Dear design office,

We supply consumables to water-testing laboratories and need a single-use syringe filter. The technician fits it to a filled syringe and presses up to 100 mL of water-based sample through it into a vial. It must hold back particles above 0.45 µm, with at least 4.5 cm² of filtering area. We expect to sell 2,000,000 a year. It is a cheap product, thrown away after one sample.

The inlet is a female Luer lock to ISO 80369-7: mouth 4.270 to 4.315 mm, 6% taper, at least 7.5 mm deep, hub no more than 6.73 mm over the first 5.5 mm, and 7.73 to 7.83 mm across the locking feature. The outlet is a male Luer slip: tip 3.925 to 3.990 mm, 6% taper, at least 7.5 mm long. The filter must take a 35 N pull and a 0.15 N·m twist from gloved fingers.

A strong thumb reaches 4.5 bar. The housing must not yield at that pressure, nor burst at three times it. People sometimes draw the plunger back, and that mustn't tear the filter. After an air purge, no more than 0.2 mL of sample may stay inside.

Our racks allow 38 mm diameter and 28 mm length. We pay for disposal by weight, so keep it under 5 g. It works at 5 to 45 °C, and its outside gets wiped with 70% ethanol. Our colour for 0.45 µm is yellow, visible from any side, but no pigment may touch the sample.

You are a clean-room plastics moulder. Please use no tool with more than two side-moving parts, and no hand fitting.

Regards,
Purchasing, laboratory consumables

---

**What the thumb does to a thin disc**

The pressure sets almost everything. An open diameter of 26 mm gives π/4 × 26² = 531 mm², or 5.3 cm², which leaves some margin over the 4.5 cm² asked for. If liquid gets past the membrane's edge as far as the housing's 29.2 mm bore, 4.5 bar pushes the two sides apart with 0.45 × 670 mm², about 300 N. I use that figure for the joint.

A screwed housing with an O-ring is the obvious first layout. Outside the 26 mm opening it needs, on each side, about 1 mm of membrane land, 2 mm of O-ring groove, 1 mm of wall, 1 mm of thread and 1.5 mm of cap. That makes 39 mm, over the rack's 38 mm. A 24 mm opening, the least allowed, would just fit, but it still leaves a thread to mould and a seal to place. Two halves welded together need neither thread nor O-ring, and nobody reopens this filter. So I take two moulded halves with a membrane between them.

Both halves are natural medical polypropylene. Polycarbonate would be stiffer, but I don't want it wedged on a Luer cone and then wiped with alcohol. Polypropylene takes the wipe, and it welds well in a shear joint.

**Walls**

I make the inlet disc an even 2 mm. With its edge held, the stress is 0.75 × 0.45 × (13/2)² = 14 MPa. With its edge free to tilt it is 1.27 × 0.45 × (13/2)² = 24 MPa. The truth lies between, and polypropylene yields at about 30 MPa. A 3 mm wall in both discs would add 2 × 531 mm² × 1 mm × 0.9 mg/mm³, about 1 g, and use up the whole mass allowance.

The outlet side is a shallow cone that rises to the nozzle's boss. Left solid, it would be 3.1 mm thick at the boss, slow to cool and prone to sink. I core it from inside with the grooves that have to collect the filtrate anyway. Their floors follow the cone and leave 2 mm over the inner part. Toward the edge the wall thins to 1.55 mm under the outermost groove, and to 1.45 mm at the ends of the drains. Taking that least wall all round, with the edge held, gives 0.75 × 0.45 × (13/1.45)² = 27 MPa.

**Carrying and sealing the membrane**

I buy the membrane as a plain punched disc of mixed cellulose ester, 28 mm across and 0.15 mm thick, with 0.45 µm pores. It wets with water and is weak, so the support decides whether it survives. Across a groove it acts as a held strip, with a stress of p·a²/2t². A 1 mm groove would give 0.45 × 1²/(2 × 0.15²) = 10 MPa, and I count on only 3 to 5 MPa. A 0.4 mm groove gives 1.6 MPa. So there are twelve concentric grooves, 0.4 mm wide at 1 mm pitch, with 0.6 mm ribs between them.

Four radial drains, 0.4 mm wide at the middle and narrower outward, lead the filtrate in. The widest gap is the diagonal where the drains cross, 0.57 mm; a long strip that wide would see 3.2 MPa, and so short a gap sees less. An open bore under the membrane would be far wider, so the bore stops 0.6 mm behind the crests and is entered only through the crossing drains.

On the inlet side the chamber is 0.25 mm deep at the middle and 0.1 mm at the edge. That keeps its volume small, and if the plunger is drawn back, the floor catches the membrane before it can bulge far, except over the inlet's throat. Across a rounded edge 2.9 mm wide, 1 bar of suction would give 0.75 × 0.1 × (1.45/0.15)² = 7 MPa, too much for this membrane. So the throat is only 1.6 mm across its rounded edge, which gives 0.75 × 0.1 × (0.8/0.15)² = 2.1 MPa.

For the edge seal I could simply clamp the membrane between the halves. But pressure opens that clamp: I estimate 0.06 mm at 4.5 bar, and a bead can bite only part of a 0.15 mm disc. So the outer 1 mm is heat-sealed to the outlet half, and pressure pushes it onto its seat. A rounded bead 0.09 mm high on the inlet half bites the same band as a second seal.

**Closing the housing**

The joint is an ultrasonic shear weld. The outlet half has a 29.1 mm pilot that enters the inlet half's 29.2 mm rim for 0.5 mm before anything melts. Above it the weld face overlaps the rim by about 0.18 mm a side over some 0.84 mm of height. The pilot bottoms on the inlet's land, and that stop sets the bead's bite. It also stands between the melt and the membrane. If the weld carried the whole load alone, it would see 300/(π × 29.4 × 0.84) = 3.9 MPa in shear.

The customer wants yellow, but not in the sample. Tinting a half would put pigment in the liquid's path, and a mark printed on one face can't be seen from every side. I mould a yellow polypropylene ring round the welded edge. It is 34 mm across and 5.4 mm high, with a C-section that laps over both flanges. It shares the load on the weld, buries the weld's melt and the outlet half's gate mark, and gives fingers something to turn. At 0.15 N·m, each side of a pinch carries 150/34 = 4.4 N. The same polymer fuses to the halves. The inlet flange is only 1.4 mm thick and alone would see 0.75 × 0.45 × (13.2/1.4)² = 30 MPa, about its yield, so the ring backs it with another 0.9 mm.

**Ports**

The socket has a 4.29 mm mouth and is 8 mm deep, then narrows to a throat. The standard allows a thread or two lugs on the hub. Lugs suit us better: two side jaws free them, and the jaws' seam runs between them, where it would cross a thread. They measure 7.78 mm across. At 35 N each lug carries 17.5 N on a root of 3.0 × 1.05 mm. Loaded right at its tip, it would see 6 × 17.5 × 0.64/(3.0 × 1.05²) = 20 MPa in bending.

The outlet taper is 3.96 mm at the tip and 7.8 mm long. At 7.6 mm, the rounds at its tip and root would leave 7.4 mm of plain taper, 0.1 mm too little. The 2.3 mm bore narrows inward to 1.2 mm, which gives the long bore pin generous draft.

**Moulding and assembly**

At two million a year, all three plastic pieces are injection moulded. The inlet half needs the two jaws; its socket comes from a single pin, so no parting line crosses the seal. The outlet half is a straight pull, with its taper formed wholly in one side of the tool. A small collar on its edge takes the gate and the welding horn, and keys the ring. Each disc keeps a 0.4 mm bare flat where the ring's tool seals.

The outlet half goes into a nest, nozzle down. The membrane is laid in by suction and heat-sealed. That assembly is turned over and welded into the inlet half, then the capsule goes into the ring's mould. An air leak test follows. Nothing is fitted by hand.

**Check against the request**

- Diameter 34 mm, length 25.55 mm, mass about 4 g: met as drawn. The mass is to be worked out again with the thicker discs.
- Filtering area 5.3 cm²: met. The 0.45 µm rating comes with the bought membrane, but holds for the filter only if nothing slips past the edge seal; a bubble-point test on wetted filters has to show that. Whether a dirty 100 mL sample passes before it clogs is to be tested.
- Luer sizes: met as drawn, with 7.6 mm of plain taper on the outlet, and a hub of 6.64 mm at 5.5 mm from the mouth, under the 6.73 mm allowed. All to be gauged on mouldings.
- 35 N pull: the lugs' 20 MPa passes at room temperature for the pull alone, but that sum leaves out the preload from the wedged cone. At 45 °C 20 MPa is about the yield, so the lugs must be worked out again with both loads, thickened if they need it, and tested there. 0.15 N·m: the hub sees under 4 MPa in shear, and the nozzle's root, if the twist comes there, 9 MPa, against about 12 at 45 °C, but whether the lugs ride over the syringe's thread is to be tested.
- 4.5 bar without yielding: missed by the sums at 45 °C, where polypropylene is weaker and yields at little over 20 MPa, and to be tested. The sums pass only at room temperature and with the ring's backing, and the outlet's thin edge has little in hand.
- 13.5 bar without bursting: missed by the sums, and to be tested. The outlet's thin edge would see 3 × 27 = 81 MPa, and yields from 5 bar even at room temperature. The fused ring helps to hold that edge but doesn't thicken it, and the notch at the weld's root may yield sooner. Both discs must be thicker, the outlet's edge most, and be worked out with the joint for this pressure and for 4.5 bar, at 45 °C. At 5 °C polypropylene is stronger but more brittle, so the burst test must be run cold too. If the thicker discs take more than the last gram, the opening must shrink toward 24 mm.
- Drawn-back plunger: passes by calculation over the throat, with 2.1 MPa against the 3 to 5 MPa I count on. The bend at the sealed edge, where the membrane drops 0.1 mm to the floor, has still to be worked out. To be tested, above all at those two places.
- 0.2 mL after purging: grooves hold about 55 µL, drains 10 and bore 33; the membrane's pores hold less than its open volume of 80. That is under 180 µL if the air clears the inlet side, to be confirmed by weighing. The cored cone and wide bore cost volume, so this filter doesn't suit very small samples.
- Ethanol wipe: polypropylene suits it; to be confirmed on wedged parts.
- Yellow from any side, no pigment in the sample: met.
- Two side-moving parts at most, no hand fitting: met.
- Cheap: not costed.

Two cautions remain. A wet membrane blocks air up to roughly 2 bar, so the user must prime with the outlet up. And cellulose ester burns readily, so the sealing heat has to be found carefully.

The model below still has the thin discs. They hold up its release, because a burst would spray the technician.

design.py (build123d, millimetres) builds the pieces and their assembly, and ends with product, the parts list, where each made piece names the folder of its shop programs. Its other words: bodies: what moves as one, the first standing still; joins: how the copies of a body hold; order: each copy with the way it comes from, and how far; stands: false if it is held, hung or bolted down; yearly: how many are made in a year; spec: the ratings, loads, sizes and flows of such a product.

FILE: design.py
"""30 mm disc syringe filter, standing on its inlet: a membrane between two welded halves, in an overmoulded ring."""
from math import radians, tan

from build123d import *


DRAFT = tan(radians(0.75))
LEAN = tan(radians(15))  # of the seat's wall and the collar's inner side

# Ports: ISO 80369-7, female Luer lock in and male Luer slip out
LUER_TAPER = 0.06  # on the diameter
SOCKET_D, SOCKET_L, SOCKET_LEAD = 4.29, 8, 0.25
THROAT_D, THROAT_ROUND = 1, 0.2  # the socket narrows beyond the syringe's reach, to carry the membrane in back flow
HUB_D = 6.5
LUG_SPAN, LUG_ROOT_W, LUG_TIP_W = 7.78, 3.4, 2.8
LUG_TIP_T, LUG_FLANK = 0.75, 25  # flank in degrees
TIP_D, NOZZLE_L, NOZZLE_ROUND = 3.96, 7.8, 0.1
BORE_D = 2.3
BORE_END_D, BORE_FLOOR = 1.2, 0.6  # the bore ends behind a floor that carries the membrane
BOSS_D, BOSS_H, BOSS_ROUND = 5.4, 3.1, 0.3

# Membrane
MEMBRANE_D, MEMBRANE_T = 28, 0.15
OPEN_D = 26  # 5.3 cm2 of working area; outside it the disc is heat-sealed to the outlet half
SEAT_D = MEMBRANE_D + 0.2
BEAD_D, BEAD_W, BEAD_H = 27.2, 0.6, 0.09  # bites the sealed edge by its whole height when the halves meet

# Discs
WALL = 2
CONE_D, CONE_H, ROOT_ROUND = 25.6, 1.4, 0.6
CHAMBER_EDGE_H, CHAMBER_H = 0.1, 0.25  # the floor stands clear of the membrane, and catches it in back flow
FLANGE_D, INLET_FLANGE_T, FLANGE_CHAMFER = 31.4, 1.4, 0.3
OUTLET_FLANGE_T = 1.7

# Shear joint: the pilot centres the outlet half in the rim, keeps the melt from the membrane, and bottoms as the stop.
# The rim ploughs the melt up onto its own top face, where the ring buries it
RIM_BORE, RIM_H = 29.2, 1.4
PILOT_D, PILOT_H, PILOT_LEAD = RIM_BORE - 0.1, 0.5, 0.1
WELD_D = RIM_BORE + 0.4
COLLAR_W, COLLAR_H = 0.8, 0.6  # takes the horn and the gate above the weld face, and keys the ring

# Concentric grooves core out the cone, and leave the ribs that carry the membrane
GROOVES, GROOVE_PITCH = 12, 1.0
GROOVE_W, GROOVE_FLOOR_W, GROOVE_LEAST_H = 0.4, 0.15, 0.15
DRAINS, DRAIN_W, DRAIN_FLOOR_W, DRAIN_H, DRAIN_END_H = 4, 0.4, 0.25, 1.4, 0.25

# Ring
RING_D, RING_H, RING_OPENING = 34, 5.4, 26.8
RING_CHAMFER, LOWER_CHAMFER_H, RING_ROUND = 1.3, 1, 0.3
RING_PROUD = 0.2  # of the inlet's disc
SHUT_OFF = 0.4  # flat left bare round each disc, where the ring's mould seals
RIDGE_W, RIDGE_H = 0.7, 0.15

# Heights above the inlet's mouth
SEAT_Z = 11.4
DISC_Z = SEAT_Z - CHAMBER_EDGE_H - WALL
RING_Z = DISC_Z - RING_PROUD
FLANGE_Z = SEAT_Z - INLET_FLANGE_T
OUTLET_Z = SEAT_Z + MEMBRANE_T
RIM_Z = SEAT_Z + RIM_H
COLLAR_Z = OUTLET_Z + OUTLET_FLANGE_T + COLLAR_H
LENGTH = OUTLET_Z + OUTLET_FLANGE_T + CONE_H + BOSS_H + NOZZLE_L

# The edges that the ring covers, as radius and height
LIP_R = CONE_D / 2 + SHUT_OFF
STEP_R = LIP_R + (FLANGE_Z - DISC_Z) * DRAFT
RIM_R = FLANGE_D / 2 - (RIM_Z - FLANGE_Z) * DRAFT
INLET_EDGE = [(LIP_R, DISC_Z), (STEP_R, FLANGE_Z - FLANGE_CHAMFER), (STEP_R + FLANGE_CHAMFER, FLANGE_Z),
              (FLANGE_D / 2 - FLANGE_CHAMFER, FLANGE_Z), (FLANGE_D / 2, FLANGE_Z + FLANGE_CHAMFER),
              (RIM_R, RIM_Z - FLANGE_CHAMFER), (RIM_R - FLANGE_CHAMFER, RIM_Z)]
OUTLET_EDGE = [(WELD_D / 2, RIM_Z), (WELD_D / 2 - (COLLAR_Z - RIM_Z) * DRAFT, COLLAR_Z),
               (WELD_D / 2 - COLLAR_W, COLLAR_Z), (WELD_D / 2 - COLLAR_W - COLLAR_H * LEAN, COLLAR_Z - COLLAR_H)]


def above(origin_z, points):
    """The points of a section, with their heights taken from origin_z."""
    return [(r, z - origin_z) for r, z in points]


def bead_section():
    """The sealing bead on the inlet half's land, rounded so that it doesn't cut the membrane."""
    with BuildSketch() as section:
        with BuildLine():
            crown = SagittaArc(((BEAD_D - BEAD_W) / 2, 0), ((BEAD_D + BEAD_W) / 2, 0), BEAD_H)
            Line(crown @ 1, crown @ 0)
        make_face()
    return section.sketch


def make_inlet_half():
    """Luer socket with two lugs, under a disc with the sealing bead and the weld rim. Origin: middle of the socket's mouth."""
    floor_z = SEAT_Z - CHAMBER_H
    hub_l = floor_z - WALL
    root, rim_root, throat = (HUB_D / 2 + hub_l * DRAFT, hub_l), (RIM_BORE / 2, SEAT_Z), (THROAT_D / 2, floor_z)
    lug_root_t = LUG_TIP_T + (LUG_SPAN - HUB_D) / 2 * tan(radians(LUG_FLANK))
    with BuildPart() as half:
        # Lugs: a collar with the thread's flank, trimmed to two ears
        with BuildSketch(Plane.XZ):
            Polygon((SOCKET_D / 2 + SOCKET_LEAD, 0), (LUG_SPAN / 2, 0), (LUG_SPAN / 2, LUG_TIP_T),
                    (HUB_D / 2, lug_root_t), align=None)
        revolve(axis=Axis.Z)
        with BuildSketch():
            Polygon((SOCKET_D / 2, -LUG_ROOT_W / 2), (LUG_SPAN / 2, -LUG_TIP_W / 2),
                    (LUG_SPAN / 2, LUG_TIP_W / 2), (SOCKET_D / 2, LUG_ROOT_W / 2), align=None)
            mirror(about=Plane.YZ)
        extrude(amount=lug_root_t, mode=Mode.INTERSECT)
        # Hub, disc, flange, weld rim, land, chamber, throat and socket
        with BuildSketch(Plane.XZ) as section:
            Polygon((SOCKET_D / 2 + SOCKET_LEAD, 0), (HUB_D / 2, 0), root, (CONE_D / 2, DISC_Z),
                    *INLET_EDGE, (RIM_BORE / 2 + RIM_H * DRAFT, RIM_Z), rim_root, (OPEN_D / 2, SEAT_Z),
                    (OPEN_D / 2 - CHAMBER_EDGE_H, SEAT_Z - CHAMBER_EDGE_H), throat,
                    ((SOCKET_D - SOCKET_L * LUER_TAPER) / 2, SOCKET_L),
                    ((SOCKET_D - SOCKET_LEAD * LUER_TAPER) / 2, SOCKET_LEAD), align=None)
            for corner, radius in ((root, ROOT_ROUND), (rim_root, PILOT_LEAD), (throat, THROAT_ROUND)):
                fillet(section.vertices().sort_by_distance(corner)[0], radius)
        revolve(axis=Axis.Z)
        # Bead
        with BuildSketch(Plane.XZ):
            with Locations((0, SEAT_Z)):
                add(bead_section())
        revolve(axis=Axis.Z)
    return half.part


def make_outlet_half():
    """Ribbed cone with the membrane's seat and the stepped Luer nozzle. Origin: on the axis, level with the ribs' crests."""
    cone_z = OUTLET_FLANGE_T + CONE_H
    boss_z = cone_z + BOSS_H
    tip_z = boss_z + NOZZLE_L
    stop_z = -MEMBRANE_T
    pilot_z = stop_z + PILOT_H
    weld_z = pilot_z + (WELD_D - PILOT_D) / 2
    last_r = (OPEN_D - GROOVE_W) / 2
    root, shoulder = (BOSS_D / 2 + BOSS_H * DRAFT, cone_z), (BOSS_D / 2, boss_z)
    neck, tip = ((TIP_D + NOZZLE_L * LUER_TAPER) / 2, boss_z), (TIP_D / 2, tip_z)
    with BuildPart() as half:
        # Seat, stop, pilot, weld face, collar, cone, boss, nozzle, and the bore down to its floor
        with BuildSketch(Plane.XZ) as section:
            Polygon((0, 0), (SEAT_D / 2, 0), (SEAT_D / 2 + MEMBRANE_T * LEAN, stop_z),
                    (PILOT_D / 2 - PILOT_LEAD, stop_z), (PILOT_D / 2 - PILOT_H * DRAFT, stop_z + PILOT_LEAD),
                    (PILOT_D / 2, pilot_z), (WELD_D / 2 - (stop_z + RIM_H - weld_z) * DRAFT, weld_z),
                    *above(OUTLET_Z, OUTLET_EDGE), (CONE_D / 2, OUTLET_FLANGE_T), root, shoulder, neck, tip,
                    (BORE_D / 2, tip_z), (BORE_END_D / 2, BORE_FLOOR), (0, BORE_FLOOR), align=None)
            for corner, radius in ((root, ROOT_ROUND), (shoulder, BOSS_ROUND),
                                   (neck, NOZZLE_ROUND), (tip, NOZZLE_ROUND)):
                fillet(section.vertices().sort_by_distance(corner)[0], radius)
        revolve(axis=Axis.Z)
        # Grooves collect the filtrate; their floors follow the cone, one wall under it
        with BuildSketch(Plane.XZ):
            for i in range(GROOVES):
                r = last_r - i * GROOVE_PITCH
                rise = CONE_H * min((CONE_D - 2 * r) / (CONE_D - BOSS_D), 1)
                depth = max(OUTLET_FLANGE_T + rise - WALL, GROOVE_LEAST_H)
                Polygon((r - GROOVE_W / 2, 0), (r + GROOVE_W / 2, 0),
                        (r + GROOVE_FLOOR_W / 2, depth), (r - GROOVE_FLOOR_W / 2, depth), align=None)
        revolve(axis=Axis.Z, mode=Mode.SUBTRACT)
        # Drains deepen toward the middle, where they cross and break into the bore
        with BuildSketch(Plane.YZ):
            Polygon((-DRAIN_W / 2, 0), (DRAIN_W / 2, 0),
                    (DRAIN_FLOOR_W / 2, DRAIN_H), (-DRAIN_FLOOR_W / 2, DRAIN_H), align=None)
        run = Vector(last_r, 0, DRAIN_END_H - DRAIN_H)
        drain = extrude(amount=run.length, dir=run.normalized(), mode=Mode.PRIVATE)
        with PolarLocations(0, DRAINS):
            add(drain, mode=Mode.SUBTRACT)
    return half.part


def make_membrane():
    """Mixed cellulose ester, 0.45 micron pores. Origin: middle of its inlet face."""
    with BuildPart() as membrane:
        with BuildSketch():
            Circle(MEMBRANE_D / 2)
        extrude(amount=MEMBRANE_T)
        # Bought flat: this is the dent that the bead presses into it
        with BuildSketch(Plane.XZ):
            add(bead_section())
        revolve(axis=Axis.Z, mode=Mode.SUBTRACT)
    return membrane.part


def make_ring():
    """C-section band, fused over both flanges. Origin: on the axis, level with its underside."""
    face_r = RING_D / 2 - RING_CHAMFER
    band_h = RING_H - RING_CHAMFER - LOWER_CHAMFER_H
    parting = (RING_D / 2, LOWER_CHAMFER_H)
    outside = [(RING_OPENING / 2, 0), (face_r, 0), parting, (RING_D / 2 - band_h * DRAFT, RING_H - RING_CHAMFER),
               (face_r, RING_H), (RING_OPENING / 2, RING_H)]
    inside = above(RING_Z, [*INLET_EDGE, *OUTLET_EDGE, (LIP_R, OUTLET_Z + OUTLET_FLANGE_T)])
    with BuildPart() as ring:
        with BuildSketch(Plane.XZ) as section:
            Polygon(*outside, *reversed(inside), align=None)
            # The band's lower edge is the parting line, and stays crisp
            fillet([section.vertices().sort_by_distance(p)[0] for p in outside if p != parting], RING_ROUND)
        revolve(axis=Axis.Z)
        # Two opposed ridges across the top face
        with BuildSketch(Plane.XY.offset(RING_H)):
            with PolarLocations((RING_OPENING / 2 + RING_ROUND / 2 + face_r) / 2, 2):
                SlotOverall(face_r - RING_OPENING / 2 - 2 * RING_ROUND, RIDGE_W)
        extrude(amount=RIDGE_H, taper=45)
    return ring.part


if __name__ == "__main__":
    assembly = Compound(children=[
        Location((0, 0, 0)) * make_inlet_half(),  # Inlet half-1
        Location((0, 0, SEAT_Z)) * make_membrane(),  # Membrane-1
        Location((0, 0, OUTLET_Z)) * make_outlet_half(),  # Outlet half-1
        Location((0, 0, RING_Z)) * make_ring(),  # Ring-1
    ])

NATURAL = "#e6dfcf clear plastic"  # milky and translucent
RATED_BAR = 4.5
INLET, OUTLET, GRIP = [0, 0, 0], [0, 0, LENGTH], [RING_D / 2, 0, RING_Z + RING_H / 2]

product = {
    "name": "30 mm disc syringe filter",
    "yearly": 2000000,
    "pieces": {
        "Inlet half": {"folder": "inlet_half", "material": "PP medical", "finish": NATURAL},
        "Outlet half": {"folder": "outlet_half", "material": "PP medical", "finish": NATURAL},
        "Ring": {"folder": "ring", "material": "PP medical", "finish": "#f5cd0a plastic"},
        "Membrane": {"bought": f"porous filter membrane disc {MEMBRANE_D} x {MEMBRANE_T}, MCE 0.45 um",
                     "material": "mixed cellulose ester", "finish": "white plastic", "grams": 0.04},
    },
    "bodies": {"filter": ["Inlet half-1", "Membrane-1", "Outlet half-1", "Ring-1"]},
    "joins": [
        ["Membrane-1", "Outlet half-1", "weld"],  # heat seal: the seat's PP melts into the pores of the disc's edge
        ["Outlet half-1", "Inlet half-1", "weld"],  # ultrasonic shear joint; drawn unmelted, without flash
        ["Ring-1", "Inlet half-1", "overmould"],
        ["Ring-1", "Outlet half-1", "overmould"],
    ],
    "order": [
        {"group": "sealed outlet", "steps": [
            {"put": ["Outlet half-1"]},
            {"put": ["Membrane-1"], "from": [0, 0, -1], "travel": 10},
        ]},
        {"put": ["Inlet half-1"]},
        {"put": ["@sealed outlet"], "from": [0, 0, 1], "travel": 10},
        {"put": ["Ring-1"], "from": [0, 0, 1], "travel": 20},  # no way in: moulded in place
    ],
    "stands": False,  # it can stand on its inlet, but in use it hangs on a syringe
    "spec": {
        "size": [RING_D, RING_D, LENGTH],
        "grams": 4,
        "bar": RATED_BAR,
        "range_c": [5, 45],
        "mates": [["Inlet half-1", "luer female lock"], ["Outlet half-1", "luer male"]],
        "wetted": ["Inlet half-1", "Membrane-1", "Outlet half-1"],
        "meets": ["water"],
        "flows": [{"of": "water", "bar": RATED_BAR, "in": [0, 0, 1], "out": [0, 0, LENGTH - 1]}],
        "loads": [
            {"in": "Inlet half-1", "bar": RATED_BAR},
            {"in": "Outlet half-1", "bar": RATED_BAR},
            {"on": "Outlet half-1", "newtons": 35, "way": [0, 0, 1], "at": OUTLET},
        ],
        "acts": [
            {"act": "lift", "mate": "blister", "grip": "Ring-1", "at": GRIP, "by": ["weight"],
             "from": 0, "to": 30, "curve": [[0, 0.04], [30, 0.04]], "source": "worked"},
            {"act": "luer lock on", "mate": "10 ml syringe, luer male lock", "hold": "Ring-1", "at": INLET,
             "by": ["Inlet half-1", "cone wedging in the socket"],
             "from": 0, "to": 180, "curve": [[0, 2], [140, 5], [160, 40], [180, 100]], "source": "usual value"},
            {"act": "luer slip on", "mate": "luer female", "hold": "Ring-1", "at": OUTLET,
             "by": ["Outlet half-1", "hub wedging on the taper"],
             "from": 0, "to": 5.8, "curve": [[0, 0], [5.5, 1], [5.8, 27]], "source": "usual value"},
            {"act": "syringe plunger, priming", "mate": "10 ml syringe", "at": INLET, "by": ["back pressure"],
             "from": 0, "to": 3, "curve": [[0, 0], [0.3, 6], [1, 4], [3, 10]], "source": "estimated"},
            {"act": "tilt the outlet down", "mate": "10 ml syringe", "grip": "Ring-1", "at": GRIP, "by": ["weight"],
             "from": 0, "to": 180, "curve": [[0, 0], [180, 0]], "source": "worked"},
            {"act": "syringe plunger, filtering", "mate": "10 ml syringe", "at": INLET, "by": ["back pressure"],
             "from": 0, "to": 51, "curve": [[0, 0], [2, 20], [30, 28], [51, 45]], "source": "estimated"},
            {"act": "syringe plunger, air purge", "mate": "10 ml syringe", "at": INLET, "by": ["back pressure"],
             "from": 0, "to": 6, "curve": [[0, 4], [2, 11], [4, 27], [4.8, 40], [6, 40]], "source": "worked"},
            {"act": "luer slip off", "mate": "luer female", "hold": "Ring-1", "at": OUTLET,
             "by": ["Outlet half-1", "friction on the taper"],
             "from": 0, "to": 5.8, "curve": [[0, 24], [0.3, 1], [5.8, 0]], "source": "usual value"},
            {"act": "luer lock off", "mate": "10 ml syringe, luer male lock", "hold": "Ring-1", "at": INLET,
             "by": ["Inlet half-1", "friction in the socket and on the lugs"],
             "from": 0, "to": 180, "curve": [[0, 70], [20, 25], [40, 4], [180, 2]], "source": "usual value"},
        ],
    },
}
